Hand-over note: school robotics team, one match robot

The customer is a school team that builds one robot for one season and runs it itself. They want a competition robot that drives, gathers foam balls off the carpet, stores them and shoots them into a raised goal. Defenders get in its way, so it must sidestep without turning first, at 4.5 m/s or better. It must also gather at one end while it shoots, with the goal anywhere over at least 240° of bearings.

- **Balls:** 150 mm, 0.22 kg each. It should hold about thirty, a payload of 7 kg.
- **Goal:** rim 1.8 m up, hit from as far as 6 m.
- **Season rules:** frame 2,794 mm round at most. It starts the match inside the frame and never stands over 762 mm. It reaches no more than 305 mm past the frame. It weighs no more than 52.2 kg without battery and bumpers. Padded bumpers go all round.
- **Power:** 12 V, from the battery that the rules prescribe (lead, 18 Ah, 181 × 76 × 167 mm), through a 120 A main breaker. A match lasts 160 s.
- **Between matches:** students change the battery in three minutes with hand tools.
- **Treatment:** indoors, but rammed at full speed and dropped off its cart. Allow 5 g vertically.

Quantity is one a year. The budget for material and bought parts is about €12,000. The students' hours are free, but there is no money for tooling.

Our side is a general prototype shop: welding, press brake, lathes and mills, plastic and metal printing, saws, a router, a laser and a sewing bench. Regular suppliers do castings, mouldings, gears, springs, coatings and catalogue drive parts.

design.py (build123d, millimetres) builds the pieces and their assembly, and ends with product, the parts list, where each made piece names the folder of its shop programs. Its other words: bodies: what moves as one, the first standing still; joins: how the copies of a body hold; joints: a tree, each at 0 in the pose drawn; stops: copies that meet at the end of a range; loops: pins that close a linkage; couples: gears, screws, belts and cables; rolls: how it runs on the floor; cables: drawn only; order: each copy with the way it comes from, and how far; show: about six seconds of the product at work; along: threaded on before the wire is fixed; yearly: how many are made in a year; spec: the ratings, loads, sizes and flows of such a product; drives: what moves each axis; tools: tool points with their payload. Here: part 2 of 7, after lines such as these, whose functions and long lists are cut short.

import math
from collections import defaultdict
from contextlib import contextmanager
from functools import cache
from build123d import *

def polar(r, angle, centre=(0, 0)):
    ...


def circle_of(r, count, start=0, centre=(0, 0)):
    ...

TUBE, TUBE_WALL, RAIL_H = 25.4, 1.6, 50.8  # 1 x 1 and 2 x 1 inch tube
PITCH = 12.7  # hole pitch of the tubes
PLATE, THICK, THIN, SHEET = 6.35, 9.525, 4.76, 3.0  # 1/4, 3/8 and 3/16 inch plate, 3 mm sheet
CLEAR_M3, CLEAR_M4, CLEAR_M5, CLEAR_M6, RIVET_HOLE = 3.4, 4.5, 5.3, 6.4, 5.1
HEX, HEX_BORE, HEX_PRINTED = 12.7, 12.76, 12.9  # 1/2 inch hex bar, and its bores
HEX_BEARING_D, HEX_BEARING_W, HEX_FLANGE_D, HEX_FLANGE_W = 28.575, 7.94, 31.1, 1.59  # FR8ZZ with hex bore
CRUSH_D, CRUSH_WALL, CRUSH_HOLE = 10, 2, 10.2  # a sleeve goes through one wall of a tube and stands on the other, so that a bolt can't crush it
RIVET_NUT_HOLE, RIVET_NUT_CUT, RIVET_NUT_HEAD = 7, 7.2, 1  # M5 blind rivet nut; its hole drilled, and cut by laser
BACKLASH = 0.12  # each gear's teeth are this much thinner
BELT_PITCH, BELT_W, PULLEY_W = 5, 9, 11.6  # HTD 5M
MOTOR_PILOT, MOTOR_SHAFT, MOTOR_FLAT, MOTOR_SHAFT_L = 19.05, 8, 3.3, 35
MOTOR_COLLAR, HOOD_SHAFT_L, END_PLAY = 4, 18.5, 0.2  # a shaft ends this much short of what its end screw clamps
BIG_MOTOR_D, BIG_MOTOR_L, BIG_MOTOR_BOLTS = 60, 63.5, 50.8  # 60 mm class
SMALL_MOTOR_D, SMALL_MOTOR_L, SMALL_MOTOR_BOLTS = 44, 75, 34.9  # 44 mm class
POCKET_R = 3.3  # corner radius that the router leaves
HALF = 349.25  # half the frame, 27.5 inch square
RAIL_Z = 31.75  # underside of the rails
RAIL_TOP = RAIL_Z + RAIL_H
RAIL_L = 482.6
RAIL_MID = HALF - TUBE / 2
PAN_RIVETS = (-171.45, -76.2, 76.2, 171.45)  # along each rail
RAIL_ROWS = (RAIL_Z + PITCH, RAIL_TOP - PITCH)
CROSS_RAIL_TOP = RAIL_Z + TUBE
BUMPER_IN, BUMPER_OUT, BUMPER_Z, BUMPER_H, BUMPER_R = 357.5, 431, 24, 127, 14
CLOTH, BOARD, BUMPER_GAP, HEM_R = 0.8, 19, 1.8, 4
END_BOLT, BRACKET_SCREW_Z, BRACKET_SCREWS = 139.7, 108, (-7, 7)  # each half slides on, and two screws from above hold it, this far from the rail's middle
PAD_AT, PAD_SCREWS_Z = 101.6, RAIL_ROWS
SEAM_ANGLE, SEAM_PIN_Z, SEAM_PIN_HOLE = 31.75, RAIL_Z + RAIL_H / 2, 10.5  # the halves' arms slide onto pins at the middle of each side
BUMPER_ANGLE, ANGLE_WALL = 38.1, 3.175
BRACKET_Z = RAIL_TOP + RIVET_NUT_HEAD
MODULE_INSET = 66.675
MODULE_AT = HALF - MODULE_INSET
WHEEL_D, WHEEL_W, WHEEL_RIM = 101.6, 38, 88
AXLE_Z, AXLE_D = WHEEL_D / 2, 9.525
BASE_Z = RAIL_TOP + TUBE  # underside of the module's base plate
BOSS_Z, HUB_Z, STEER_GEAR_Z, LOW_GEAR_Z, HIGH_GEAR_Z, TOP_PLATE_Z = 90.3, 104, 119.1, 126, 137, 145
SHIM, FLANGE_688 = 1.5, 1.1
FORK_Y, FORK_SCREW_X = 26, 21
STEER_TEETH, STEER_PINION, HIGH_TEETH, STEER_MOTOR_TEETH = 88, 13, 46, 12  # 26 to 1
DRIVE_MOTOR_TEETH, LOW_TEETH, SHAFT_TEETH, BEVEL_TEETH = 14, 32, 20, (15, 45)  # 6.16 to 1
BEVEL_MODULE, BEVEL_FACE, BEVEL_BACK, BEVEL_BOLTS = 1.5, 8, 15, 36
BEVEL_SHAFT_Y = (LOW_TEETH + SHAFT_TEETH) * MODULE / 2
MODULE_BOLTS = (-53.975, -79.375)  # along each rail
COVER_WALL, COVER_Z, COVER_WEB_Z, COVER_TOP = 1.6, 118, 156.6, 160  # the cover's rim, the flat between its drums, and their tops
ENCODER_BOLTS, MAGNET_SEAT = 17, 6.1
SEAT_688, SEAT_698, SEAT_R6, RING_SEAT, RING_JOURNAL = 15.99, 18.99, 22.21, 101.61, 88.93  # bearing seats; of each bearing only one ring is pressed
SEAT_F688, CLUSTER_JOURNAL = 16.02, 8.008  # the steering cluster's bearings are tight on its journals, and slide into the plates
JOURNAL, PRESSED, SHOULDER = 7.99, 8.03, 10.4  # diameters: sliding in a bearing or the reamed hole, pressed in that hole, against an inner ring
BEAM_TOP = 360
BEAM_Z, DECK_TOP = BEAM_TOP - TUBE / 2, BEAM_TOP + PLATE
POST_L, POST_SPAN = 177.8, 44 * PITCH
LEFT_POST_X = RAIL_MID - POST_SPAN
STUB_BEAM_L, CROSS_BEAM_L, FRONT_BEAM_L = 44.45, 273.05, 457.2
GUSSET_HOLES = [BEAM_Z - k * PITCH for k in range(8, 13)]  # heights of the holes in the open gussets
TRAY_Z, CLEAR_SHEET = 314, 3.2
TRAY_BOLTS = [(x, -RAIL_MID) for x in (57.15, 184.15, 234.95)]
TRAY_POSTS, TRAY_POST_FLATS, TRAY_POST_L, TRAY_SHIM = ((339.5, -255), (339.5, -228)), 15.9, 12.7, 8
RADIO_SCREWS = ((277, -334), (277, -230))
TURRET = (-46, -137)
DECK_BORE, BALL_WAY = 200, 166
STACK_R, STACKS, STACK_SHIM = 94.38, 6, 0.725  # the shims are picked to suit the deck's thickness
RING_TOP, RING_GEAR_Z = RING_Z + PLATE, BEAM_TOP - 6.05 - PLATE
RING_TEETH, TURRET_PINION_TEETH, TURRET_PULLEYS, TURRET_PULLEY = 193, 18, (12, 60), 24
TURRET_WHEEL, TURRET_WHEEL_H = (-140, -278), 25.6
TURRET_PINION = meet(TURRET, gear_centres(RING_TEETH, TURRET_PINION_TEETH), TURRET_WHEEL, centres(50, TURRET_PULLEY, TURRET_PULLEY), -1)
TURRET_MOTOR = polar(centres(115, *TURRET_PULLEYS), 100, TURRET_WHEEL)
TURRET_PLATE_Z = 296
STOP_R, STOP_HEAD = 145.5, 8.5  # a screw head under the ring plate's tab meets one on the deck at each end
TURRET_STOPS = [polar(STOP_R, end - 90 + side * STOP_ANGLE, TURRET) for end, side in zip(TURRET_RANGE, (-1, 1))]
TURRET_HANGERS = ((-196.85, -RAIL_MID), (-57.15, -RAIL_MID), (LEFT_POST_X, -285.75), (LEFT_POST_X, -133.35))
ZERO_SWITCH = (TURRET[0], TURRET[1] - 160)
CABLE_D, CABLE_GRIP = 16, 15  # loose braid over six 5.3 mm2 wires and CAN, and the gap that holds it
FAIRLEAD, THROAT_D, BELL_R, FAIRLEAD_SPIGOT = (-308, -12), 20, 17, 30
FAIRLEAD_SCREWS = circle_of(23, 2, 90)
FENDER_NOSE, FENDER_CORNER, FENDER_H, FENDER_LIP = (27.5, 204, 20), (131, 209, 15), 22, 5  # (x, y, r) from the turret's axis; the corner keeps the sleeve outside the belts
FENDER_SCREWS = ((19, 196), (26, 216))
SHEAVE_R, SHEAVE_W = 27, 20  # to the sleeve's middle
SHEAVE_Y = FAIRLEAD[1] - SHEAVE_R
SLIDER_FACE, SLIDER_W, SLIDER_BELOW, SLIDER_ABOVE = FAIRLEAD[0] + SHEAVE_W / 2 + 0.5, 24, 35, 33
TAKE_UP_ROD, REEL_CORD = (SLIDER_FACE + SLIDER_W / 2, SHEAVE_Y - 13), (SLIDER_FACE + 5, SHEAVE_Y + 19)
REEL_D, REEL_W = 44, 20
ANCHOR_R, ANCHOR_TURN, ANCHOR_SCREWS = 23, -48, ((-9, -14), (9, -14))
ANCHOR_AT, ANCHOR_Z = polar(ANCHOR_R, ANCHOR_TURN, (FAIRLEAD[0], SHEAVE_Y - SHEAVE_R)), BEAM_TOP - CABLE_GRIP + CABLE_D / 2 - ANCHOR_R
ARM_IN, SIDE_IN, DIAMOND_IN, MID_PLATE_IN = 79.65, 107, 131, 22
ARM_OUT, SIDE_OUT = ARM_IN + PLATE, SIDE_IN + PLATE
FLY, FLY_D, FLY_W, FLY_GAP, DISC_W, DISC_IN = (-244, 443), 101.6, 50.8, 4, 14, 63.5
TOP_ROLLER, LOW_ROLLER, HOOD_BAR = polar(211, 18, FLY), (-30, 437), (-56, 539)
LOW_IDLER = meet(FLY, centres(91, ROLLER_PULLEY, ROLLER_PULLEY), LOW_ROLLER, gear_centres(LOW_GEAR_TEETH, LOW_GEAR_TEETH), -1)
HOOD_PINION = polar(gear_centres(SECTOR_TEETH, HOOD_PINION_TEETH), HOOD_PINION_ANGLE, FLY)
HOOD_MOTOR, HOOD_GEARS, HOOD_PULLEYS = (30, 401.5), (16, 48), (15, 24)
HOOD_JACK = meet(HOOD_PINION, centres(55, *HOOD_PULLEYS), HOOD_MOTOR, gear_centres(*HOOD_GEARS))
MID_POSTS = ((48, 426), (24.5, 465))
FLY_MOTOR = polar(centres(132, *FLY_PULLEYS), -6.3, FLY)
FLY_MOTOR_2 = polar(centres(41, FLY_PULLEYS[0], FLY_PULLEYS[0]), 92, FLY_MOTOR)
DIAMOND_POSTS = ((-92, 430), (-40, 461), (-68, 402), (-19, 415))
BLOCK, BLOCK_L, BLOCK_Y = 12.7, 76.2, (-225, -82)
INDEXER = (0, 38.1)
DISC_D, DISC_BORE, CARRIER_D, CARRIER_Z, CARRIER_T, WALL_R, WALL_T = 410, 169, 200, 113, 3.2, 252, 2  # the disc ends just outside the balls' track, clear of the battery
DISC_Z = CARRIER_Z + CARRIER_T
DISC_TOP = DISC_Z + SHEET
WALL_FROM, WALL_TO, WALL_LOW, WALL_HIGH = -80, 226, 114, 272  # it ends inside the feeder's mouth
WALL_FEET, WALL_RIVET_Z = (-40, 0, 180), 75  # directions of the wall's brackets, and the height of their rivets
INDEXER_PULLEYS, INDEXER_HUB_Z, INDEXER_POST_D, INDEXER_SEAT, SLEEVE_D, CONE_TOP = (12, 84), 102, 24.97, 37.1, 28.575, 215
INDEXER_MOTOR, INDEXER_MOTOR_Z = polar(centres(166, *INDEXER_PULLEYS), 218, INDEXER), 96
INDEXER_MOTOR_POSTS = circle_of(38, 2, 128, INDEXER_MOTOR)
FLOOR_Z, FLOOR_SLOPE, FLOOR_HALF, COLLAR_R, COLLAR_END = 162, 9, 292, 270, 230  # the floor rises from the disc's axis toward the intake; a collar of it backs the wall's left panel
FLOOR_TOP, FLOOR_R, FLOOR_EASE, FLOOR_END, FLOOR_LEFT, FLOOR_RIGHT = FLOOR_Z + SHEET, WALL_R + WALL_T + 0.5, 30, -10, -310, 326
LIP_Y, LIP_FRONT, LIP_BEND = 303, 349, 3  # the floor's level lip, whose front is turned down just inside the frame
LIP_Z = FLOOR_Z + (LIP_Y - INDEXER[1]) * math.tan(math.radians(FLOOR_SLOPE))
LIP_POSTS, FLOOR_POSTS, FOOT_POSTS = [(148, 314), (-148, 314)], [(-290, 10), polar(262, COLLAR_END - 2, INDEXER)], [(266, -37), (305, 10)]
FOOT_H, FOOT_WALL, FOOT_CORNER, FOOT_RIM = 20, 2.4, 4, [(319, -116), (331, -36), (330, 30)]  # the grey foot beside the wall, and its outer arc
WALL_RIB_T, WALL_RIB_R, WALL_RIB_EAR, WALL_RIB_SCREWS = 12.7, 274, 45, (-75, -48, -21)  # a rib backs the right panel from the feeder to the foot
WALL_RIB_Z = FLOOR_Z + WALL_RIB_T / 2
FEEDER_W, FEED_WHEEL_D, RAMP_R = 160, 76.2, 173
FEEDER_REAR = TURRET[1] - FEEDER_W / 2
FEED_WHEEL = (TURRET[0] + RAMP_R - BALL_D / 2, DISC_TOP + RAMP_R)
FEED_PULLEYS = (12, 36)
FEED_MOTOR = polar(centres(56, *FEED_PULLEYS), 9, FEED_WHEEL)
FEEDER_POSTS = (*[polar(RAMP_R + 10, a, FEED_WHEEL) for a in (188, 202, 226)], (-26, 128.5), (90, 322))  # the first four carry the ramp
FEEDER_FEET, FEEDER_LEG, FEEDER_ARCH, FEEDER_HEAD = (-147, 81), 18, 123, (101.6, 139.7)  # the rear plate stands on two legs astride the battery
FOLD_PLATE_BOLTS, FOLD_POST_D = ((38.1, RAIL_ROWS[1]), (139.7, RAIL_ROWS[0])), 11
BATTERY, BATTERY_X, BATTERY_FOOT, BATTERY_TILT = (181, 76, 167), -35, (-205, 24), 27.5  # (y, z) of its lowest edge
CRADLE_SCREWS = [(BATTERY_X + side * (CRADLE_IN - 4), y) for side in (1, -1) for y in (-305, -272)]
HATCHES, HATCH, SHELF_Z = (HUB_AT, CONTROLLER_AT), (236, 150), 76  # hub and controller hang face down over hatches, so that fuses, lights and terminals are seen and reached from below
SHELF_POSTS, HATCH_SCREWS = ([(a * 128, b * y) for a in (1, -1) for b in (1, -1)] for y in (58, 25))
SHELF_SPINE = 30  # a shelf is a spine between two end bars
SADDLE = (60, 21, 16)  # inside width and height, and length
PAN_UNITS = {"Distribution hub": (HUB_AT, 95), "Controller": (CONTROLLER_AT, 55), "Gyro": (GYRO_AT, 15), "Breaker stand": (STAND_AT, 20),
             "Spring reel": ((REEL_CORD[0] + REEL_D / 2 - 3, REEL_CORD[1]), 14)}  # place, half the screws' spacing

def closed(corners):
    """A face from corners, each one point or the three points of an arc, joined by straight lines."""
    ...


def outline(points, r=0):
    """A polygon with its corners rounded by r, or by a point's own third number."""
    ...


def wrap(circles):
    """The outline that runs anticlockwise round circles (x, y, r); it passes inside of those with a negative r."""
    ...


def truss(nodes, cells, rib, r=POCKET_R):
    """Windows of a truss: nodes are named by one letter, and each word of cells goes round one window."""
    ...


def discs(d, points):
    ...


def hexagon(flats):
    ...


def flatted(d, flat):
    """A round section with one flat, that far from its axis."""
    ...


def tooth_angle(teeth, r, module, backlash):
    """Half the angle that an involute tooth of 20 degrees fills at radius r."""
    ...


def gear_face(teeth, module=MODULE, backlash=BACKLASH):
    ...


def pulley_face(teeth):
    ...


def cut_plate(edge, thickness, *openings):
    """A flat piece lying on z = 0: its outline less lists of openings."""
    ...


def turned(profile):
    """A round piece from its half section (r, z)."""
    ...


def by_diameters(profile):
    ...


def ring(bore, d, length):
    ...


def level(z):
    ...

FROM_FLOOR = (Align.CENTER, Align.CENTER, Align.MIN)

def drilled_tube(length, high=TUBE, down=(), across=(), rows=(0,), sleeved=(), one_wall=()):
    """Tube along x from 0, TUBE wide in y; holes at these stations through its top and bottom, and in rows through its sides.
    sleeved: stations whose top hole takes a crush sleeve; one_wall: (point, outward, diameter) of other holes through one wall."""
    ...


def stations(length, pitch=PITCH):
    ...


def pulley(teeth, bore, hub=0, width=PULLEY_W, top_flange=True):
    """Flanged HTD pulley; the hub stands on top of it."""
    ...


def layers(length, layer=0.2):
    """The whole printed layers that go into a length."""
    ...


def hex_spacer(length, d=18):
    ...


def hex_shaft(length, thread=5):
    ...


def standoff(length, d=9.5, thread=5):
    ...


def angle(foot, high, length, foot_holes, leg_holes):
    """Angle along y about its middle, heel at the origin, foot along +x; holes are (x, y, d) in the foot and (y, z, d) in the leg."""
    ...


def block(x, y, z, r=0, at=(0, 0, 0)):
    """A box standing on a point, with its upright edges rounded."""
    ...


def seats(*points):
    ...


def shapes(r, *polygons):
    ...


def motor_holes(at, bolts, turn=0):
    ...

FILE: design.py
@cache
def make_steering_cluster():  # z = 0 on the lower bearing
    seat = BASE_Z + THICK + FLANGE_688
    top, d = TOP_PLATE_Z - FLANGE_688 - seat, CLUSTER_JOURNAL
    with BuildPart() as cluster:
        add(by_diameters([(0, -5), (d - 0.8, -5), (d, -4.6), (d, 0), (SHOULDER, 0), (SHOULDER, top), (d, top), (d, top + 4.6), (d - 0.8, top + 5), (0, top + 5)]))
        extrude(level(STEER_GEAR_Z - seat) * gear_face(STEER_PINION), 7)
        extrude(level(HIGH_GEAR_Z - seat) * gear_face(HIGH_TEETH), PLATE)
    return cluster.part


def bevel_ring(teeth, mate, back):
    """A straight bevel gear with the apex of its cone at the origin, its teeth below it, and its back that far down."""
    r, drop = teeth * BEVEL_MODULE / 2, mate * BEVEL_MODULE / 2
    cone, slant = math.atan2(r, drop), math.hypot(r, drop)
    spur, inner = r / math.cos(cone), 1 - BEVEL_FACE / slant
    section = lambda h, f=1: (f * (r + h * math.cos(cone)), f * (h * math.sin(cone) - drop))
    flank = [(h, math.radians(tooth_angle(2 * spur / BEVEL_MODULE, spur + h, BEVEL_MODULE, 2 * BACKLASH))) for h in (-1.4 * BEVEL_MODULE, -0.4 * BEVEL_MODULE, 0.3 * BEVEL_MODULE, 0.9 * BEVEL_MODULE)]
    profile = [((spur + h) * math.cos(a) - spur, side * (spur + h) * math.sin(a)) for side in (1, -1) for h, a in flank[::side]]
    tooth = Solid.make_loft([Wire.make_polygon([(section(h, f)[0], f * w, section(h, f)[1]) for h, w in profile]) for f in (0.995, inner + 0.005)], ruled=True)
    root, toe = section(-1.2 * BEVEL_MODULE), section(-1.2 * BEVEL_MODULE, inner)
    heel, web = section(-2.2 * BEVEL_MODULE), section(-2.6 * BEVEL_MODULE, inner)
    with BuildPart() as gear:
        add(turned([(0, -back), (heel[0], -back), heel, root, toe, web, (0, web[1])]))
        with PolarLocations(0, teeth):
            add(tooth)
    return gear.part


@cache
def make_bevel_shaft():  # z = 0 at the axle
    shoulder, top = BOSS_Z - AXLE_Z, LOW_GEAR_Z + 7 - AXLE_Z
    with BuildPart() as shaft:
        add(bevel_ring(*BEVEL_TEETH, 38).rotate(Axis.X, 180))
        add(turned([(0, 37), (5.2, 37), (5.2, shoulder), (JOURNAL / 2, shoulder), (JOURNAL / 2, top - 7.5), (0, top - 7.5)]))
        extrude(level(top - 7.5) * flatted(JOURNAL, MOTOR_FLAT), 7.5 - END_PLAY)
        with Locations((0, 0, top)):
            Hole(2, 11)
    return shaft.part


@cache
def make_bevel_gear():  # the cone's apex at the origin
    with BuildPart() as gear:
        add(bevel_ring(*BEVEL_TEETH[::-1], BEVEL_SHAFT_Y - BEVEL_BACK))
        with Locations((0, 0, BEVEL_BACK + 4 - BEVEL_SHAFT_Y)):
            Cylinder(23.5, 10, align=FROM_FLOOR, mode=Mode.SUBTRACT)
        Hole(10)
        with PolarLocations(BEVEL_BOLTS / 2, 6):
            Hole(CLEAR_M5 / 2)
    return gear.part


@cache
def make_wheel_hub():
    rim, side, seat = WHEEL_RIM / 2, WHEEL_W / 2, SEAT_R6 / 2
    with BuildPart() as hub:
        add(turned([(9, 7.86), (seat, 7.86), (seat, BEVEL_BACK), (38, BEVEL_BACK), (38, side), (rim, side), (rim, -side), (rim - 3, -side), (rim - 3, 8), (23, 8), (23, 0), (14, 0),
                    (14, -BEVEL_BACK), (seat, -BEVEL_BACK), (seat, -7.86), (9, -7.86)]))
        with PolarLocations(BEVEL_BOLTS / 2, 6):
            Cylinder(2.5, BEVEL_BACK, align=FROM_FLOOR, mode=Mode.SUBTRACT)
        with PolarLocations(31, 6, 30):
            Hole(6)
    return hub.part


@cache
def make_wheel_tread():
    with BuildPart() as tread:
        with BuildSketch(Plane.XZ):
            add(outline([(WHEEL_RIM / 2, -WHEEL_W / 2), (WHEEL_D / 2, -WHEEL_W / 2, 2), (WHEEL_D / 2, WHEEL_W / 2, 2), (WHEEL_RIM / 2, WHEEL_W / 2)]))
        revolve(axis=Axis.Z)
    return tread.part


@cache
def make_axle_spacer():
    return ring(9.7, 12.7, FORK_Y - BEVEL_BACK)


@cache
def make_bearing_spacer():  # between the wheel's inner rings, so that the nut doesn't load the balls
    return ring(9.7, 12.7, 2 * (BEVEL_BACK - BEARINGS["R6"][2]))


@cache
def make_axle_bolt():
    grip = 2 * (FORK_Y + THICK) - 0.2
    with BuildPart() as bolt:
        add(turned([(0, 5.5), (7, 5.5), (7, 0), (AXLE_D / 2, 0), (AXLE_D / 2, -grip), (4, -grip), (4, -grip - 11), (0, -grip - 11)]))
        extrude(level(5.5) * hexagon(5), -3.5, mode=Mode.SUBTRACT)
    return bolt.part


# ======== Frame and bumpers ========

def on_four_sides(points):
    return [(x * c - y * s, x * s + y * c) for c, s in ((1, 0), (0, 1), (-1, 0), (0, -1)) for x, y in points]


RAIL_BOLTS = [side * (MODULE_AT + s) for side in (1, -1) for s in MODULE_BOLTS]
BUMPER_NUTS = [(a * END_BOLT, b * RAIL_MID) for b in (1, -1) for a in (1, -1)]
WALL_FOOT_Y = -PITCH
CROSS_RAIL_L = 2 * (HALF - TUBE)
CROSS_BEAM_Y = FEEDER_REAR + TUBE / 2
CROSS_RIVETS = (-300, -150, 150, 300)
WALL_FOOT_HOLE = 9.5  # from the heel of a wall bracket
WALL_FOOT_RIVETS = [polar(WALL_R + WALL_T + WALL_FOOT_HOLE, a, INDEXER) for a in WALL_FEET]
FEEDER_RIVETS, FEEDER_BOLTS = [(x, FEEDER_REAR - PLATE - WALL_FOOT_HOLE) for x in FEEDER_FEET], [(x, WALL_RIVET_Z) for x in FEEDER_FEET]
PAN_RIVET_PLACES = on_four_sides([(s, RAIL_MID) for s in PAN_RIVETS]) + [(x, INDEXER[1]) for x in CROSS_RIVETS]
PAN_POSTS = INDEXER_MOTOR_POSTS + FLOOR_POSTS + LIP_POSTS + FOOT_POSTS


def unit_screws(name):
    (x, y), half = PAN_UNITS[name]
    return [(x - half, y), (x + half, y)]


def at_hatches(points):
    return [(x + u, y + v) for x, y in HATCHES for u, v in points]


@cache
def make_rail():
    middle = RAIL_L / 2
    nuts = [((middle + side * END_BOLT, 0, RAIL_H / 2), (0, 0, 1), RIVET_NUT_HOLE) for side in (1, -1)]
    posts = [((middle + side * y, -TUBE / 2, z - RAIL_Z - RAIL_H / 2), (0, -1, 0), FOLD_POST_D + 0.1) for side in (1, -1) for y, z in FOLD_PLATE_BOLTS]
    return drilled_tube(RAIL_L, RAIL_H, down=[middle + s for s in (*RAIL_BOLTS, *PAN_RIVETS, WALL_FOOT_Y, -WALL_FOOT_Y)], across=[TUBE * k for k in range(1, 19)], rows=(PITCH, -PITCH),
                        sleeved=[middle + s for s in RAIL_BOLTS], one_wall=nuts + posts)


@cache
def make_rail_sleeve():
    return ring(CRUSH_D - 2 * CRUSH_WALL, CRUSH_D, RAIL_H - TUBE_WALL)


@cache
def make_beam_sleeve():
    return ring(CRUSH_D - 2 * CRUSH_WALL, CRUSH_D, TUBE - TUBE_WALL)


@cache
def make_cross_rail():
    return drilled_tube(CROSS_RAIL_L, down=[CROSS_RAIL_L / 2 + x for x in (0, *CROSS_RIVETS, *(p[0] for p in WALL_FOOT_RIVETS[1:]))], sleeved=[CROSS_RAIL_L / 2])


PAN_RIB, PAN_WINDOW_R = 10, 4


def pan_windows():
    """The pan stays whole under the saddles, the main leads, the battery's cradles, the indexer's motor and the ends of the cross rail."""
    front = dict(a=(20, 53), b=(137, 53), c=(214, 53), d=(282, 53), e=(322, 112), f=(322, 214), g=(250, 214), h=(214, 250), i=(214, 320), j=(162, 320), k=(137, 292), l=(137, 133), m=(20, 133))
    front_right = truss(dict(front, n=(137, 122), o=(214, 122), p=(137, 148), q=(214, 148)), "ablm bcon cdeo oefq qfg qgh pqh phk hijk", PAN_RIB, PAN_WINDOW_R)
    left = dict(front, n=(137, 152), o=(214, 152), p=(137, 178), q=(214, 178))
    front_left = truss({name: (-x, y) for name, (x, y) in left.items()}, "ablm bco bon cdeo oef ofgq pqgh phk hijk", PAN_RIB, PAN_WINDOW_R)
    rear = dict(a=(137, 23), b=(252, 23), c=(252, -37), d=(137, -37), e=(137, -63), f=(226, -63), g=(322, -48), h=(322, -132), i=(226, -132), j=(322, -214), k=(256, -214), l=(226, -184), p=(137, -112), q=(226, -112),
                r=(160, -218), s=(214, -218), t=(214, -320), u=(160, -320))
    rear_right = truss(rear, "abcd efqp fgh fhi ihj ijkl rstu", PAN_RIB, PAN_WINDOW_R)
    rear = dict(a=(-322, -88), b=(-272, -88), c=(-272, -135), d=(-230, -190), e=(-250, -214), f=(-322, -214), g=(-214, -205), h=(-162, -205), i=(-162, -320), j=(-214, -320),
                k=(-100, -230), l=(30, -230), m=(30, -320), n=(-100, -320))
    return front_right + front_left + rear_right + truss(rear, "abcf cdef ghij klmn", PAN_RIB, PAN_WINDOW_R)


@cache
def make_belly_pan():
    end = RAIL_L / 2 - MODULE_AT
    notch = [(MODULE_INSET, end), (40, end), (22, -58), (-24, -58), (-58, -24), (-58, 22), (end, 40), (end, MODULE_INSET)]
    hatches = [Pos(*p) * RectangleRounded(*HATCH, 8).face() for p in HATCHES]
    slot = Pos(BATTERY_X, BATTERY_FOOT[0] - 5) * RectangleRounded(BATTERY[0] + 4, 23, 2).face()  # the battery's lowest edge dips through it
    return cut_plate(outline(on_four_sides([(MODULE_AT + x, MODULE_AT + y) for x, y in notch]), 3), SHEET, pan_windows(), hatches, [slot], discs(RIVET_HOLE, PAN_RIVET_PLACES + WALL_FOOT_RIVETS[:1] + FEEDER_RIVETS),
                     discs(RIVET_NUT_CUT, at_hatches(HATCH_SCREWS)), discs(CLEAR_M5, on_four_sides([(s, RAIL_MID) for s in RAIL_BOLTS]) + PAN_POSTS + [INDEXER] + at_hatches(SHELF_POSTS)),
                     discs(CLEAR_M5, [TAKE_UP_ROD, *CRADLE_SCREWS] + [p for name in ("Gyro", "Breaker stand", "Spring reel") for p in unit_screws(name)]))


@cache
def make_shelf():
    x, y = SHELF_POSTS[0]
    quarter = [(x + 7, y + 7), (x - 7, y + 7), (x - 23, SHELF_SPINE / 2)]
    half = quarter + [(-u, v) for u, v in quarter[::-1]]
    return cut_plate(outline(half + [(-u, -v) for u, v in half], 6), SHEET,
                     discs(CLEAR_M5, SHELF_POSTS + [(s * PAN_UNITS[name][1], 0) for name in ("Distribution hub", "Controller") for s in (1, -1)]))


@cache
def make_shelf_post():
    return standoff(SHELF_Z - RAIL_Z)


@cache
def make_hatch_cover():
    (x, y), (w, d) = HATCH_SCREWS[0], HATCH
    quarter = [(x + 9, y + 9), (w / 2 + 3, y + 22), (w / 2 + 3, d / 2 + 5)]
    half = quarter + [(-u, v) for u, v in quarter[::-1]]
    return cut_plate(outline(half + [(-u, -v) for u, v in half], 5), CLEAR_SHEET, discs(CLEAR_M5, HATCH_SCREWS))


@cache
def make_wire_saddle():  # the leads run along y
    width, high, length = SADDLE
    with BuildPart() as saddle:
        add(block(width + 3, length, high + 3))
        add(block(width, length, high, at=(0, 0, 1.5)), mode=Mode.SUBTRACT)
    return saddle.part


@cache
def make_bumper_bracket():
    return angle(BUMPER_ANGLE, BUMPER_ANGLE, TUBE, [(BUMPER_IN - RAIL_MID, 0, CLEAR_M5)], [(s, BRACKET_SCREW_Z - BRACKET_Z, CLEAR_M4) for s in BRACKET_SCREWS])


@cache
def make_seam_bracket():
    return angle(SEAM_ANGLE, SEAM_ANGLE, 42, [(PITCH + ANGLE_WALL / 2, s * PITCH, RIVET_HOLE) for s in (1, -1)], [(0, BOARD_IN + BOARD / 2 - HALF, CLEAR_M5)])


@cache
def make_bracket_pad():  # fills the gap to the rail, so that a collision doesn't bend the bracket
    with BuildPart() as pad:
        add(block(TUBE, 44, layers(BUMPER_IN - HALF - 0.2), 2))
        with Locations(*[(0, s * PITCH, 4) for s in (1, -1)]):
            Cylinder(4.5, 5, align=FROM_FLOOR, mode=Mode.SUBTRACT)
            Hole(CLEAR_M4 / 2)
    return pad.part


BOARD_IN, BOARD_Z, BOARD_H, FOAM_H = BUMPER_IN + CLOTH, BUMPER_Z + HEM_R, BUMPER_H - 2 * HEM_R, BUMPER_H - 2 * CLOTH
BOARD_END = BUMPER_GAP + HEM_R
BOARD_SCREWS_Z = (25, BOARD_H - 25)
FOAM = BUMPER_OUT - CLOTH - BOARD_IN - BOARD
END_BOARD_SCREWS = [p for side in (1, -1) for p in [(side * END_BOLT + s, BRACKET_SCREW_Z) for s in BRACKET_SCREWS] + [(side * PAD_AT, z) for z in PAD_SCREWS_Z]]


@cache
def make_end_board():
    half = BOARD_IN + BOARD
    return cut_plate(outline([(-half, 0), (half, 0), (half, BOARD_H), (-half, BOARD_H)]), BOARD, discs(3, [(x, z - BOARD_Z) for x, z in END_BOARD_SCREWS]),
                     discs(CLEAR_M4, [(s * (half - BOARD / 2), z) for s in (1, -1) for z in BOARD_SCREWS_Z]))


@cache
def make_side_board():
    with BuildPart() as board:
        add(cut_plate(outline([(BOARD_END, 0), (BOARD_IN, 0), (BOARD_IN, BOARD_H), (BOARD_END, BOARD_H)]), BOARD))
        with Locations(Plane((BOARD_END, SEAM_PIN_Z - BOARD_Z, BOARD / 2), z_dir=(-1, 0, 0))):
            Hole(SEAM_PIN_HOLE / 2, 32)
        for z in BOARD_SCREWS_Z:
            with Locations(Plane((BOARD_IN, z, BOARD / 2), z_dir=(1, 0, 0))):
                Hole(1.5, 22)
    return board.part


@cache
def make_end_foam():
    return block(FOAM, FOAM_H, 2 * (BUMPER_OUT - BUMPER_R), BUMPER_R - CLOTH)


@cache
def make_side_foam():
    return block(FOAM, FOAM_H, BOARD_IN + BOARD - BOARD_END, BUMPER_R - CLOTH)


def bumper_pad(under):
    """The rear half of the bumper, this far under the cloth's outside."""
    with BuildPart() as pad:
        with Locations((0, 0, BUMPER_Z + BUMPER_H / 2)):
            Box(2 * (BUMPER_OUT - under), 2 * (BUMPER_OUT - under), BUMPER_H - 2 * under)
            fillet(pad.edges(), BUMPER_R - under)
        add(block(2 * (BUMPER_IN + under), 2 * (BUMPER_IN + under), 2 * BUMPER_H, BUMPER_R + under), mode=Mode.SUBTRACT)
        split(bisect_by=Plane.XZ.offset(BUMPER_GAP + under))
        inside, ends = BUMPER_IN + under + 0.01, -BUMPER_GAP - under - 0.01
        fillet([e for e in pad.edges() if e.center().Y > ends or max(abs(e.center().X), abs(e.center().Y)) < inside and abs(e.tangent_at().Z) < 0.5], HEM_R - under)
    return pad.part


def bumper_cloth(keep):
    with BuildPart() as cloth:
        add(bumper_pad(0))
        add(bumper_pad(CLOTH), mode=Mode.SUBTRACT)
        split(bisect_by=level(BUMPER_Z + BUMPER_R), keep=keep)
    return cloth.part


@cache
def make_bumper_cover():
    with BuildPart() as cover:
        add(bumper_cloth(Keep.TOP))
        with Locations(*[Plane((x, -BUMPER_IN, z), z_dir=(0, 1, 0)) for x, z in END_BOARD_SCREWS]):
            Hole(CLEAR_M4 / 2, 2)
        with Locations(*[Plane((side * (BOARD_IN + BOARD / 2), 0, SEAM_PIN_Z), z_dir=(0, 1, 0)) for side in (1, -1)]):
            Hole(SEAM_PIN_HOLE / 2, BOARD_END)
    return cover.part


@cache
def make_bumper_undercloth():
    return bumper_cloth(Keep.BOTTOM)


# ======== Posts, beams and deck ========

REAR_BEAM_L = POST_SPAN - TUBE
SIDE_BEAM_L = INDEXER[1] - TUBE / 2 + HALF - TUBE
FRONT_POST_L = BEAM_TOP - TUBE - RAIL_TOP
DECK_BOLTS = [(95.25, CROSS_BEAM_Y), (209.55, CROSS_BEAM_Y), (LEFT_POST_X, -6.35), (-298.45, INDEXER[1]), (-133.35, INDEXER[1]), (82.55, INDEXER[1])]
BEAM_BOLTS = {"Rear beam": [*TURRET_HANGERS[:2], *TRAY_BOLTS], "Stub beam": [], "Side beam": [*TURRET_HANGERS[2:], DECK_BOLTS[2]], "Cross beam": DECK_BOLTS[:2], "Front beam": [*DECK_BOLTS[3:], INDEXER]}
OPEN_GUSSET_FEET = [(RAIL_MID - x, z) for x, z in ((215.9, RAIL_ROWS[0]), (215.9, RAIL_ROWS[1]), (165.1, RAIL_ROWS[0]))]
LEFT_GUSSET_FEET = [(x - LEFT_POST_X, z) for x, z in ((-215.9, RAIL_ROWS[0]), (-215.9, RAIL_ROWS[1]), (-165.1, RAIL_ROWS[0]))]


@cache
def make_rear_post():
    return drilled_tube(POST_L, down=stations(POST_L), across=stations(POST_L))


@cache
def make_rear_beam():
    return drilled_tube(REAR_BEAM_L, down=stations(REAR_BEAM_L), across=stations(REAR_BEAM_L), sleeved=[x - LEFT_POST_X - TUBE / 2 for x, y in BEAM_BOLTS["Rear beam"]])


@cache
def make_stub_beam():
    return drilled_tube(STUB_BEAM_L, across=[PITCH, 2 * PITCH, 3 * PITCH])


@cache
def make_side_beam():
    return drilled_tube(SIDE_BEAM_L, down=stations(SIDE_BEAM_L), across=stations(SIDE_BEAM_L, TUBE), sleeved=[y + HALF - TUBE for x, y in BEAM_BOLTS["Side beam"]])


@cache
def make_cross_beam():
    bolts = [HALF - x for x, y in BEAM_BOLTS["Cross beam"]]
    return drilled_tube(CROSS_BEAM_L, down=bolts, across=[HALF - x for x in FEEDER_HEAD], sleeved=bolts)


@cache
def make_front_beam():
    bolts = [HALF + x for x, y in BEAM_BOLTS["Front beam"]]
    return drilled_tube(FRONT_BEAM_L, down=bolts, across=stations(FRONT_BEAM_L, TUBE), sleeved=bolts)


@cache
def make_front_post():
    return drilled_tube(FRONT_POST_L, down=[PITCH, 3 * PITCH], across=[FRONT_POST_L - PITCH, FRONT_POST_L - 3 * PITCH])


def solid_gusset(reach):
    """The origin is the hole at the post's top; the beam runs along +x for this many pitches."""
    return cut_plate(wrap([(0, 0, 6.35), (0, -4 * PITCH, 6.35), (reach * PITCH, 0, 6.35)]), SHEET, discs(RIVET_HOLE, [(0, -k * PITCH) for k in range(5)] + [(k * PITCH, 0) for k in range(2, reach + 1)]))


@cache
def make_long_gusset():
    return solid_gusset(5)


@cache
def make_short_gusset():
    return solid_gusset(4)


POST_STRAP_RIVETS = [(0, z) for z in (*RAIL_ROWS, RAIL_TOP + PITCH, RAIL_TOP + 3 * PITCH)]


@cache
def make_post_strap():  # joins the front post to the rail
    low, high = POST_STRAP_RIVETS[0][1] - 8, POST_STRAP_RIVETS[-1][1] + 8
    return cut_plate(outline([(-PITCH, low), (PITCH, low), (PITCH, high), (-PITCH, high)], 4), SHEET, discs(RIVET_HOLE, POST_STRAP_RIVETS))


@cache
def make_open_gusset():  # x runs inward from the post's middle
    return cut_plate(outline([(-12, 120), (30, 100), (108, 36), (184, 36), (184, 56), (14, 252), (-12, 252)], 4), PLATE,
                     shapes(POCKET_R, [(16, 238), (16, 184), (39, 150), (61, 187)], [(68, 181), (45, 146), (98, 146)], [(-4, 179), (13, 179), (34, 146), (-4, 146)],
                            [(-4, 139), (28, 139), (28, 110), (-4, 125)], [(42, 139), (36, 105), (96, 56), (104, 139)], [(111, 131), (108, 82), (153, 82)]),
                     discs(RIVET_HOLE, [(0, z) for z in GUSSET_HOLES] + OPEN_GUSSET_FEET))


def left_gusset(foot, *heel):
    slope = 0.28
    return outline([*(heel or [(-PITCH, foot)]), (PITCH + slope * (252 - foot), foot), (PITCH, 252), (-PITCH, 252)], 4), discs(RIVET_HOLE, [(0, z) for z in GUSSET_HOLES])


@cache
def make_outer_left_gusset():
    edge, holes = left_gusset(36)
    return cut_plate(edge, PLATE, holes, discs(RIVET_HOLE, LEFT_GUSSET_FEET), shapes(POCKET_R, [(-5, 156), (30, 156), (50, 86), (-5, 86)]))


@cache
def make_inner_left_gusset():  # its heel is cut back for the module's cover
    edge, holes = left_gusset(BASE_Z + THICK, (-PITCH, BEAM_TOP - POST_L), (-6, COVER_TOP), (-6, BASE_Z + THICK))
    return cut_plate(edge, PLATE, holes)

@cache
def make_deck():
    nodes = dict(zip("ABCDEFGHIJKL", circle_of(122, 12, 0, TURRET)))
    nodes.update(a=(64, -314), b=(128, -314), c=(128, -272), d=(210, -314), e=(210, -228), f=(128, -180), g=(172, -186), h=(128, -90), i=(146, -90), j=(100, 14), k=(20, 16), l=(-110, 16),
                 m=(-200, 16), n=(-200, -60), o=(-200, -140), p=(-200, -215), q=(-200, -314), r=(-112, -314), s=(-62, -314), t=(-168, -276), u=(268, -314), v=(268, -228), w=(-160, -244),
                 x=(-244, -290), y=(-244, -220), z=(-290, -232), M=(-290, -152), N=(-244, -150), O=(-244, -60), R=(-25, -314), T=TURRET_STOPS[0])
    windows = truss(nodes, "KaL Lac acb Lcf cbd cde cef LfA Afh fgih AhB Bhj BjC Cjk Flm Fmn FnG Gno GoT pqw qrt JRa JaK IrsJ duv dve xyz yzM yMN NMO", 8)
    bolts = [*DECK_BOLTS, *TURRET_HANGERS, *TRAY_BOLTS, INDEXER, *TURRET_STOPS, TAKE_UP_ROD]
    rows = [(LEFT_POST_X + TUBE / 2 + s, -RAIL_MID) for s in stations(REAR_BEAM_L)] + [(LEFT_POST_X, TUBE - HALF + s) for s in stations(SIDE_BEAM_L)]
    guides = [(FAIRLEAD[0] + x, FAIRLEAD[1] + y) for x, y in FAIRLEAD_SCREWS] + [polar(y, ANCHOR_TURN + 90, polar(x, ANCHOR_TURN, ANCHOR_AT)) for x, y in ANCHOR_SCREWS]
    return cut_plate(outline([(HALF, -HALF), (HALF, -191), (196, -191), (160, -100), (108, 51), (-HALF, 51), (-HALF, -25), (-299, -150), (-299, -236), (LEFT_POST_X - TUBE / 2, -HALF)], 4), PLATE,
                     windows, discs(DECK_BORE, [TURRET]), seats(TURRET_PINION, TURRET_WHEEL), discs(CLEAR_M5, bolts), discs(RIVET_HOLE, [p for p in rows if min(math.dist(p, q) for q in [*bolts, *RADIO_SCREWS]) > 9]),
                     discs(FAIRLEAD_SPIGOT + 0.3, [FAIRLEAD]), discs(CLEAR_M4, guides), discs(4, [*RADIO_SCREWS, *TRAY_POSTS]), discs(3, [(ZERO_SWITCH[0] + s, ZERO_SWITCH[1]) for s in (-9, 9)]))


@cache
def make_deck_strap():  # ties the rear beam to the cross beam
    (left, y), (right, _), (x, end) = *TRAY_BOLTS[1:], DECK_BOLTS[1]
    half = [(right - x + 9, y - 9), (right - x + 9, y + 15), (16, y + 15), (16, end + 9)]
    return cut_plate(outline([(x + u, v) for u, v in half] + [(x - u, v) for u, v in half[::-1]], POCKET_R), THIN, discs(CLEAR_M5, [*TRAY_BOLTS[1:], DECK_BOLTS[1]]),
                     discs(RIVET_HOLE, [(left + k * PITCH, y) for k in (1, 2, 3)]))


# ======== Turret ring and its drive ========

STACK_PLACES = circle_of(STACK_R, STACKS, 30)
BLOCK_SCREWS = [(side * (SIDE_IN - BLOCK / 2), y + s - TURRET[1]) for side in (1, -1) for y in BLOCK_Y for s in (2 * PITCH, 4 * PITCH)]


@cache
def make_large_roller():  # 625 bearing whose outer ring runs on the deck's faces; its rings are drawn as one
    return ring(5, 16, 5)


@cache
def make_small_roller():  # 685 bearing that runs in the deck's bore; its rings are drawn as one
    return ring(5, 11, 5)


@cache
def make_ring_plate():
    half = [(16, -168, 6), (16, -114, 8), (60, -112, 30), (SIDE_OUT, -90, 6), (SIDE_OUT, 134, 6), (88, 134, 6), (70, 110, 12), (33, 110, 12), (33, 224, 6)]
    return cut_plate(outline(half + [(-x, y, r) for x, y, r in half[::-1]]), PLATE, discs(BALL_WAY, [(0, 0)]), discs(CLEAR_M5, [*STACK_PLACES, (0, -STOP_R)]), discs(5, BLOCK_SCREWS),
                     discs(MAGNET_SEAT, [(0, ZERO_SWITCH[1] - TURRET[1])]), discs(4, [(side * x, y) for x, y in FENDER_SCREWS for side in (1, -1)]), [Pos(0, 148) * SlotOverall(64, 38, rotation=90).face()])


@cache
def make_ring_gear():
    return cut_plate(gear_face(RING_TEETH), PLATE, discs(BALL_WAY, [(0, 0)]), discs(5, STACK_PLACES), discs(18, [p for a in (-14, 14) for p in circle_of(99, STACKS, a)]))


@cache
def make_zero_switch():
    with BuildPart() as switch:
        add(block(26, 12, 3, 3))
        with Locations((9, 0), (-9, 0)):
            Hole(CLEAR_M3 / 2)
    return switch.part


@cache
def make_turret_drive_plate():  # its edge is hollowed for the ball
    rear, front, corner, side = TURRET_HANGERS
    return cut_plate(wrap([(*rear, 9), (*front, 9), (-88, -256, 16), (*TURRET, -BALL_WAY / 2 - 3), (*TURRET_MOTOR, 26), (*side, 9), (*corner, 9), (-213, -327, -6.5)]), PLATE, seats(TURRET_PINION, TURRET_WHEEL),
                     motor_holes(TURRET_MOTOR, SMALL_MOTOR_BOLTS, 16), discs(CLEAR_M5, TURRET_HANGERS), shapes(5, [(-216, -262), (-178, -240), (-178, -194), (-212, -150)], [(-168, -186), (-146, -180), (-156, -122), (-200, -136)]))


@cache
def make_turret_hanger():
    return ring(CLEAR_M5, 10, BEAM_TOP - TUBE - TURRET_PLATE_Z - PLATE)


@cache
def make_turret_shaft():
    return hex_shaft(DECK_TOP - TURRET_PLATE_Z + HEX_FLANGE_W)


TURRET_WHEEL_Z, TURRET_BELT_Z, TURRET_PINION_W, TURRET_HUB, TURRET_SPACER = TURRET_PLATE_Z + PLATE + 1.4, 318, 9.525, 15, 13.8
TURRET_PULLEY_Z = TURRET_PLATE_Z + PLATE + TURRET_SPACER + TURRET_HUB  # the upper belt's pulleys; what is on each shaft stands on its lower bearing, with room under the deck
TURRET_PINION_Z = TURRET_PULLEY_Z + PULLEY_W + 1.4


@cache
def make_turret_wheel():  # toothed over its whole height; the flanges of the motor's pulley guide the belt
    with BuildPart() as wheel:
        extrude(pulley_face(TURRET_PULLEYS[1]), TURRET_WHEEL_H)
        Cylinder(9.4, TURRET_PULLEY_Z - TURRET_WHEEL_Z, align=FROM_FLOOR)
        extrude(hexagon(HEX_PRINTED), 2 * TURRET_WHEEL_H, mode=Mode.SUBTRACT)
        with PolarLocations(28, 6):
            Hole(12)
    return wheel.part


@cache
def make_turret_pulley():
    return pulley(TURRET_PULLEY, hexagon(HEX_PRINTED), TURRET_HUB)


@cache
def make_turret_spacer():
    return hex_spacer(TURRET_SPACER)


@cache
def make_hex_spacer_4():
    return hex_spacer(4)


# ======== The turret's cable way ========

@cache
def make_cable_fender():  # z = 0 at half its height; one is turned over, and their noses squeeze the sleeve between them
    core, half = wrap([FENDER_NOSE, FENDER_CORNER]), FENDER_H / 2
    with BuildPart() as fender:
        extrude(core, half)
        extrude(level(half) * wrap([(x, y, r + FENDER_LIP) for x, y, r in (FENDER_NOSE, FENDER_CORNER)]), -FENDER_LIP, taper=45)
        extrude(outline([(31, 170), (160, 170), (160, 194), (116, 194), (116, 208.5, 2), (31, 208.5, 2)]), half, mode=Mode.SUBTRACT)  # room for the motors and pulleys
        mirror(about=Plane.XY)
        with Locations(*FENDER_SCREWS):
            Hole(CLEAR_M4 / 2)
    return fender.part


@cache
def make_fairlead():  # z = 0 at the deck's underside
    centre, rim = (THROAT_D / 2 + BELL_R, 0), THROAT_D / 2 + BELL_R + 3
    with BuildPart() as fairlead:
        with BuildSketch(Plane.XZ):
            add(closed([[(FAIRLEAD_SPIGOT / 2, 0)], [(FAIRLEAD_SPIGOT / 2, PLATE)], [(rim, PLATE)], [(rim, BELL_R - 3), polar(3, 45, (centre[0], BELL_R - 3)), (centre[0], BELL_R)],
                        [polar(BELL_R, a, centre) for a in (90, 135, 180)]]))
        revolve(axis=Axis.Z)
        with Locations(*[(*p, PLATE) for p in FAIRLEAD_SCREWS]):
            Cylinder(1.4, 8, align=FROM_FLOOR, mode=Mode.SUBTRACT)
    return fairlead.part


@cache
def make_cable_anchor():  # drawn up against the deck, it squeezes the sleeve; x runs along the sleeve, z across it
    core, top, side = ANCHOR_R - CABLE_D / 2, BEAM_TOP - ANCHOR_Z, CABLE_D / 2 + 0.5
    with BuildPart() as anchor:
        Cylinder(core, 2 * side)
        extrude(level(side) * outline([(-core, top), (-core, -core, core - 1), (core, -core, core - 1), (core, top)]), 11)
        extrude(level(-side) * outline([(-6, top), (-6, 0), (6, 0), (6, top)]), -3)
        with Locations(*[Plane((x, top, -y), z_dir=(0, 1, 0)) for x, y in ANCHOR_SCREWS]):
            Hole(1.7, 16)
    return anchor.part


@cache
def make_takeup_rod():
    return hex_shaft(BEAM_TOP - RAIL_Z)


@cache
def make_takeup_slider():  # z = 0 at the sheave's axis
    left, right, rear, front = SLIDER_FACE, SLIDER_FACE + SLIDER_W, TAKE_UP_ROD[1] - 10, SHEAVE_Y + 7
    with BuildPart() as slider:
        extrude(level(-SLIDER_BELOW) * outline([(left, rear), (right, rear), (right, front), (left, front)], 1.5), SLIDER_BELOW + SLIDER_ABOVE)
        add(block(10, 30, 12, 1.5, (REEL_CORD[0], REEL_CORD[1] - 11, SLIDER_ABOVE - 12)))
        extrude(Pos(*TAKE_UP_ROD) * hexagon(HEX + 0.5), SLIDER_BELOW, both=True, mode=Mode.SUBTRACT)
        with Locations(Plane((left, SHEAVE_Y, 0), z_dir=(1, 0, 0))):
            Hole(CLEAR_M5 / 2)
        with Locations((*REEL_CORD, SLIDER_ABOVE)):
            CounterBoreHole(1, 2.5, 7)  # seat of the cord's ferrule
    return slider.part


@cache
def make_takeup_sheave():
    root, side = SHEAVE_R - CABLE_D / 2, SHEAVE_W / 2
    return turned([(4.2, -side), (root + 6, -side), (root + 6, 0.6 - side), (root, 6.6 - side), (root, side - 6.6), (root + 6, side - 0.6), (root + 6, side), (4.2, side)])


@cache
def make_sheave_sleeve():
    return ring(CLEAR_M5, 8, SHEAVE_W + 1)


@cache
def make_spring_reel():
    with BuildPart() as reel:
        add(block(REEL_D, REEL_W, REEL_D / 2))
        with Locations(Plane((0, 0, REEL_D / 2), z_dir=(0, 1, 0))):
            Cylinder(REEL_D / 2, REEL_W)
        with GridLocations(2 * PAN_UNITS["Spring reel"][1], 0, 2, 1):
            Cylinder(2.5, 10, align=FROM_FLOOR, mode=Mode.SUBTRACT)
    return reel.part


# ======== Indexer, hopper floor and feeder; what lies inside the blue wall ========

INDEXER_BOLTS, CONE_SCREWS, DISC_SCREWS = circle_of(48, 4, 45), circle_of(78, 4), circle_of(90, 12, 15)


@cache
def make_indexer_post():
    return standoff(BEAM_TOP - TUBE - CROSS_RAIL_TOP, INDEXER_POST_D)


@cache
def make_indexer_sleeve():
    return ring(SLEEVE_D - 2 * TUBE_WALL, SLEEVE_D, INDEXER_HUB_Z - CROSS_RAIL_TOP)


@cache
def make_indexer_middle_sleeve():  # between the inner rings
    return ring(SLEEVE_D - 2 * TUBE_WALL, SLEEVE_D, CONE_TOP - INDEXER_HUB_Z - 2 * BEARINGS["6805"][2])


@cache
def make_indexer_top_sleeve():  # keeps the disc down, with end play
    return ring(SLEEVE_D - 2 * TUBE_WALL, SLEEVE_D, BEAM_TOP - TUBE - CONE_TOP - 0.4)


@cache
def make_indexer_pulley():
    with BuildPart() as wheel:
        add(pulley(INDEXER_PULLEYS[1], discs(32, [(0, 0)])[0], width=CARRIER_Z - INDEXER_HUB_Z, top_flange=False))
        add(by_diameters([(0, 0), (INDEXER_SEAT, 0), (INDEXER_SEAT, 7), (31, 10), (0, 10)]), mode=Mode.SUBTRACT)
        with Locations(*INDEXER_BOLTS):
            Hole(CLEAR_M4 / 2)
        with PolarLocations(40, 4):
            Hole(15)
    return wheel.part


@cache
def make_indexer_carrier():  # it is also the pulley's upper flange
    return cut_plate(discs(CARRIER_D, [(0, 0)])[0], CARRIER_T, discs(32, [(0, 0)]), discs(CLEAR_M4, INDEXER_BOLTS), discs(3, CONE_SCREWS + DISC_SCREWS))


@cache
def make_indexer_disc():  # one of two halves; they lift out through the hopper to reach the electrics on the pan
    gap = 0.25
    rim, bore = ([(side * math.sqrt(d * d / 4 - gap * gap), gap if side else d / 2) for side in (1, 0, -1)] for d in (DISC_D, DISC_BORE))
    return cut_plate(closed([rim, bore[::-1]]), SHEET, discs(CLEAR_M3, DISC_SCREWS[:6]))


@cache
def make_indexer_cone():
    high = CONE_TOP - DISC_Z
    with BuildPart() as cone:
        add(turned([(68, 0), (84, 0), (84, 3), (71, 3), (23, high), (INDEXER_SEAT / 2, high), (INDEXER_SEAT / 2, high - 7), (16, high - 7), (16, high - 9), (30, high - 26)]))
        with Locations(*CONE_SCREWS):
            Hole(CLEAR_M3 / 2)
    return cone.part


@cache
def make_indexer_motor_plate():
    a, b = INDEXER_MOTOR_POSTS
    return cut_plate(wrap([(*a, 7), (*polar(1, 218, INDEXER_MOTOR), 20), (*b, 7), (*polar(1, 38, INDEXER_MOTOR), 20)]), THIN, motor_holes(INDEXER_MOTOR, BIG_MOTOR_BOLTS, 128), discs(CLEAR_M5, INDEXER_MOTOR_POSTS))


@cache
def make_indexer_motor_post():
    return standoff(INDEXER_MOTOR_Z - RAIL_Z)


# The wall's panels: from and to in degrees, bottom and top.
WALL_PANELS = [(WALL_FROM, -73, FEEDER_ARCH, WALL_HIGH), (-73, -17, CROSS_RAIL_TOP, WALL_HIGH), (-17, 4, CROSS_RAIL_TOP, FLOOR_Z), (4, 176, WALL_LOW, FLOOR_Z), (176, 184, CROSS_RAIL_TOP, FLOOR_Z),
               (184, WALL_TO, WALL_LOW, WALL_HIGH)]
WALL_HOLES = [(a, WALL_RIVET_Z, RIVET_HOLE) for a in WALL_FEET] + [(a, WALL_RIB_Z, 3.8) for a in WALL_RIB_SCREWS]  # direction, height, diameter


@cache
def make_indexer_wall():
    with BuildPart() as wall:
        for start, end, low, high in WALL_PANELS:
            with BuildSketch(Plane.XZ.rotated((0, 0, start))):
                add(outline([(WALL_R, low), (WALL_R + WALL_T, low), (WALL_R + WALL_T, high), (WALL_R, high)]))
            revolve(axis=Axis.Z, revolution_arc=end - start)
        for a, z, d in WALL_HOLES:
            with Locations(Plane((*polar(WALL_R + 5, a), z), z_dir=(*polar(1, a), 0))):
                Hole(d / 2, 10)
    return wall.part


@cache
def make_wall_rib():  # its ear lies behind the rear feeder plate, its other end on the wall's foot
    inside, ear, post = WALL_R + WALL_T, FEEDER_REAR - PLATE, FOOT_POSTS[0]
    arc = lambda r, start, end: [polar(r, a, INDEXER) for a in (start, (start + end) / 2, end)]
    neck = polar(inside, -77.5, INDEXER)[0]
    edge = closed([arc(inside, -77.5, -14.5), [polar(7, a, post) for a in (80, 10, -50)], arc(WALL_RIB_R, -22, -77), [(neck, ear - 8)], [(WALL_RIB_EAR - 6, ear - 8)], [(WALL_RIB_EAR - 6, ear)],
                   [polar(POCKET_R, a, (neck - POCKET_R, ear + POCKET_R)) for a in (-90, -45, 0)]])
    with BuildPart() as rib:
        add(cut_plate(edge, WALL_RIB_T, discs(CLEAR_M5, [post])))
        with Locations(Plane((WALL_RIB_EAR, ear, WALL_RIB_T / 2), z_dir=(0, 1, 0))):
            Hole(CLEAR_M4 / 2, 9)
        with Locations(*[Plane((*polar(inside - 1, a, INDEXER), WALL_RIB_T / 2), z_dir=(*polar(-1, a), 0)) for a in WALL_RIB_SCREWS]):
            Hole(1.4, 15)
    return rib.part


@cache
def make_wall_bracket():
    return angle(22.2, 50.8, 19, [(WALL_FOOT_HOLE, 0, RIVET_HOLE)], [(0, WALL_RIVET_Z - z, RIVET_HOLE) for z in (CROSS_RAIL_TOP, RAIL_Z)])


def about_indexer(r, start, end):
    return [polar(r, a, INDEXER) for a in (start, (start + end) / 2, end)]


def floor_edge(front, inside):
    """The floor's outline up to that y; inside are the corners of its edge round the disc. It narrows to pass the intake's links."""
    collar, narrow = about_indexer(COLLAR_R, 188, COLLAR_END), INDEXER[1] - 6
    return closed([[(FLOOR_RIGHT, inside[-1][-1][1])], [(FLOOR_RIGHT, narrow)], [(FLOOR_HALF, narrow)], [(FLOOR_HALF, front)], [(-FLOOR_HALF, front)], [(-FLOOR_HALF, narrow)], [(FLOOR_LEFT, narrow)],
                   [(FLOOR_LEFT, collar[0][1])], collar, *inside])


@cache
def make_hopper_floor():
    """One white sheet: level beside the disc, then a slope that runs the balls back to it, and a lip over the front rail."""
    t, ease, y = SHEET, FLOOR_EASE, INDEXER[1]
    shift = t * math.tan(math.radians(FLOOR_SLOPE / 2))
    with BuildPart() as floor:
        with BuildSketch(Plane.YZ):
            add(outline([(-200, FLOOR_Z), (y, FLOOR_Z, ease + t), (LIP_Y, LIP_Z, ease), (LIP_FRONT - t, LIP_Z, LIP_BEND), (LIP_FRONT - t, FLOOR_TOP), (LIP_FRONT, FLOOR_TOP), (LIP_FRONT, LIP_Z + t, LIP_BEND + t),
                         (LIP_Y - shift, LIP_Z + t, ease + t), (y - shift, FLOOR_TOP, ease), (-200, FLOOR_TOP)]))
        extrude(amount=HALF, both=True)
        with BuildSketch():
            add(floor_edge(2 * HALF, [about_indexer(FLOOR_R, COLLAR_END, 180), [polar(FLOOR_R / 2, 90, INDEXER)], about_indexer(FLOOR_R, 0, FLOOR_END)]))
            add(discs(CLEAR_M5, [*FLOOR_POSTS, *LIP_POSTS, FOOT_POSTS[1]]) + discs(12, BUMPER_NUTS[:2]), mode=Mode.SUBTRACT)
        extrude(amount=BEAM_TOP, mode=Mode.INTERSECT)
        with Locations(Pos(0, y - shift / 2, FLOOR_Z + t / 2) * Rot(X=FLOOR_SLOPE)):
            Cylinder(FLOOR_R, 4 * t, arc_size=180, align=(Align.CENTER, Align.MIN, Align.CENTER), mode=Mode.SUBTRACT)
    return floor.part


@cache
def make_floor_post():
    return standoff(FLOOR_Z - RAIL_Z)


@cache
def make_lip_post():
    return standoff(LIP_Z - RAIL_Z)


@cache
def make_foot_post():
    return standoff(FLOOR_Z - FOOT_WALL - RAIL_Z)


@cache
def make_wall_foot():  # a curved step outside the blue wall, which carries the floor's right end and the wall's rib; z = 0 on its top
    edge = closed([FOOT_RIM, about_indexer(FLOOR_R, -2, -18)])
    edge = edge.fillet_2d(FOOT_CORNER, edge.vertices())
    hollow = level(-FOOT_WALL) * Face(edge.outer_wire().offset_2d(-FOOT_WALL))
    with BuildPart() as foot:
        extrude(edge, -FOOT_H)
        extrude(hollow, FOOT_H, dir=(0, 0, -1), mode=Mode.SUBTRACT)
        with Locations(*FOOT_POSTS):
            Hole(CLEAR_M5 / 2)
    return foot.part


FEEDER_NODES = dict(a=(-138, 288), b=(-48, 288), c=(16, 288), d=FEEDER_POSTS[1], e=(-48, 243.5), f=(-49, 200), g=(47, 254), h=(27, 266), k=(47, 130), l=(-25, 130), m=(-65, 130), n=(-114, 130), p=(-136, 252), s=(-14, 130))
FEEDER_EYES, FEEDER_RIB, FEEDER_BOSS = ((-48.5, 219), FEEDER_NODES["f"]), 4, 6.5


def window_between(points, rib, bosses, boss_r, r):
    """A truss window that leaves a boss round each of these points."""
    with BuildSketch() as opening:
        add(offset(outline(points), -rib / 2 - r, kind=Kind.INTERSECTION))
        add(discs(2 * (boss_r + r), bosses), mode=Mode.SUBTRACT)
    return offset(max(opening.faces(), key=lambda face: face.area), r).face()


@cache
def make_rear_feeder_plate():
    (left, right), leg, foot = FEEDER_FEET, FEEDER_LEG / 2, RAIL_Z + 8
    edge = outline([(left - leg, foot), (left + leg, foot), (left + leg, FEEDER_ARCH), (right - leg, FEEDER_ARCH), (right - leg, foot), (right + leg, foot), (right + leg, 136), (52, 152), (52, 266), (74, 278), (158, 278),
                    (158, 358), (88, 358), (34, 318), (-10, 292), (-142, 292), (-139, 252), (-121, 152), (left - leg, 136)], 4)
    bosses = [*FEEDER_POSTS, *FEEDER_EYES, (WALL_RIB_EAR, WALL_RIB_Z)]
    windows = [window_between([FEEDER_NODES[n] for n in cell], FEEDER_RIB, bosses, FEEDER_BOSS, SMALL_R) for cell in "apdeb behc dfe efgh flsg skg dmf fml pnmd".split()]
    return cut_plate(edge, PLATE, windows, seats(FEED_WHEEL), motor_holes(FEED_MOTOR, SMALL_MOTOR_BOLTS, 99), discs(CLEAR_M5, [*FEEDER_POSTS, *FEEDER_BOLTS]), discs(CLEAR_M3, FEEDER_EYES),
                     discs(4, [(WALL_RIB_EAR, WALL_RIB_Z)]), discs(RIVET_HOLE, [(x, BEAM_Z) for x in FEEDER_HEAD]))


@cache
def make_front_feeder_plate():
    return cut_plate(outline([(-126, 220), (-82, 154), (-46, 122.5), (-19, 122.5), (-19, 176), (40, 272), (80, 272), (104, 312), (100, 332), (50, 326), (-10, 292), (-142, 292), (-142, 252)], 4), PLATE,
                     shapes(5, [(-118, 284), (-118, 240), (-52, 284)], [(-108, 230), (-65, 168), (-48, 276)], [(-54, 160), (22, 272), (-38, 282)]), seats(FEED_WHEEL), discs(CLEAR_M5, FEEDER_POSTS))


@cache
def make_feeder_post():
    return standoff(FEEDER_W)


@cache
def make_feeder_ramp():  # its lip is a solid wedge on a post of its own, so that a ball can't press it onto the disc
    floor, tip = DISC_TOP + 1.5, polar(RAMP_R, 259, FEED_WHEEL)
    with BuildPart() as ramp:
        with BuildSketch():
            add(closed([[tip, polar(RAMP_R, 220, FEED_WHEEL), polar(RAMP_R, 181, FEED_WHEEL)], [polar(RAMP_R + 3, a, FEED_WHEEL) for a in (181, 200, 220)], [polar(7, 200, FEEDER_POSTS[2])],
                        [(FEEDER_POSTS[3][0] - 14, floor)], [(tip[0], floor)]]))
            add(discs(16, FEEDER_POSTS[:3]))
            add(discs(9.7, FEEDER_POSTS[:4]), mode=Mode.SUBTRACT)
        extrude(amount=FEEDER_W - 0.4)
    return ramp.part


FEED_WHEEL_W, FEED_PULLEY_OFF = 25.4, 4


@cache
def make_feeder_shaft():
    return hex_shaft(FEEDER_W + 2 * (PLATE + HEX_FLANGE_W) + FEED_PULLEY_OFF + PULLEY_W)


@cache
def make_feeder_spacer():
    return hex_spacer(FEEDER_W / 2 - FEED_WHEEL_W)


@cache
def make_feeder_pulley():
    return pulley(FEED_PULLEYS[1], hexagon(HEX_PRINTED), FEED_PULLEY_OFF)


# ======== Shooter ========

BLOCK_SIDE_SCREWS = [(y + s, RING_TOP + BLOCK / 2) for y in BLOCK_Y for s in (PITCH, 3 * PITCH, 5 * PITCH)]
SMALL_R = 2.2  # corner radius of the small windows


def shooter_plate(back, *openings):
    """A side plate; back is its edge from the foot up to the hood pinion."""
    edge = closed([[(-228, RING_TOP)], *back, [polar(20, a, HOOD_PINION) for a in (17, 90, 163)], [(-20, 526), (-50, 480), (-96, 447)], [(-96, 447), (-160, 438), (-222, 453)], [polar(20, a, FLY) for a in (52, 130, 208)]])
    return cut_plate(edge, PLATE, *openings, seats(FLY, HOOD_PINION), discs(CLEAR_M5, BLOCK_SIDE_SCREWS), discs(CLEAR_M4, [(y + s, RING_TOP + BLOCK / 2) for y in BLOCK_Y for s in (2 * PITCH, 4 * PITCH)]),
                     shapes(SMALL_R, [(-247, 423), (-230, 422), (-235, 399)], [(-222, 434), (-187, 418), (-231, 396)], [(-208, 435), (-162, 431), (-181, 421)], [(-224, 394), (-181, 414), (-134, 392)],
                            [(-173, 419), (-108, 436), (-84, 403), (-120, 393)], [(-34, 472), (-14, 510), (-3, 508), (-4, 478), (-20, 464)]))


@cache
def make_near_plate():
    return shooter_plate([[polar(26, a, (32, RING_TOP + 26)) for a in (-90, -38, 14)]], seats(LOW_IDLER, HOOD_JACK), discs(20, [LOW_ROLLER]), motor_holes(HOOD_MOTOR, SMALL_MOTOR_BOLTS),
                         discs(5, DIAMOND_POSTS), discs(CLEAR_M5, MID_POSTS), shapes(SMALL_R, [(3, 508), (20, 510), (31, 474), (4, 474)], [(-86, 445), (-52, 468), (-48, 448)]))


@cache
def make_far_plate():
    return shooter_plate([[polar(31, a, (FLY_MOTOR[0], RING_TOP + 31)) for a in (-90, -45, 0)], [polar(32, a, FLY_MOTOR_2) for a in (2, 25, 50)]], seats(LOW_ROLLER),
                         motor_holes(FLY_MOTOR, BIG_MOTOR_BOLTS), motor_holes(FLY_MOTOR_2, BIG_MOTOR_BOLTS), shapes(SMALL_R, [(-94, 438), (-50, 466), (-52, 402), (-74, 402)]))
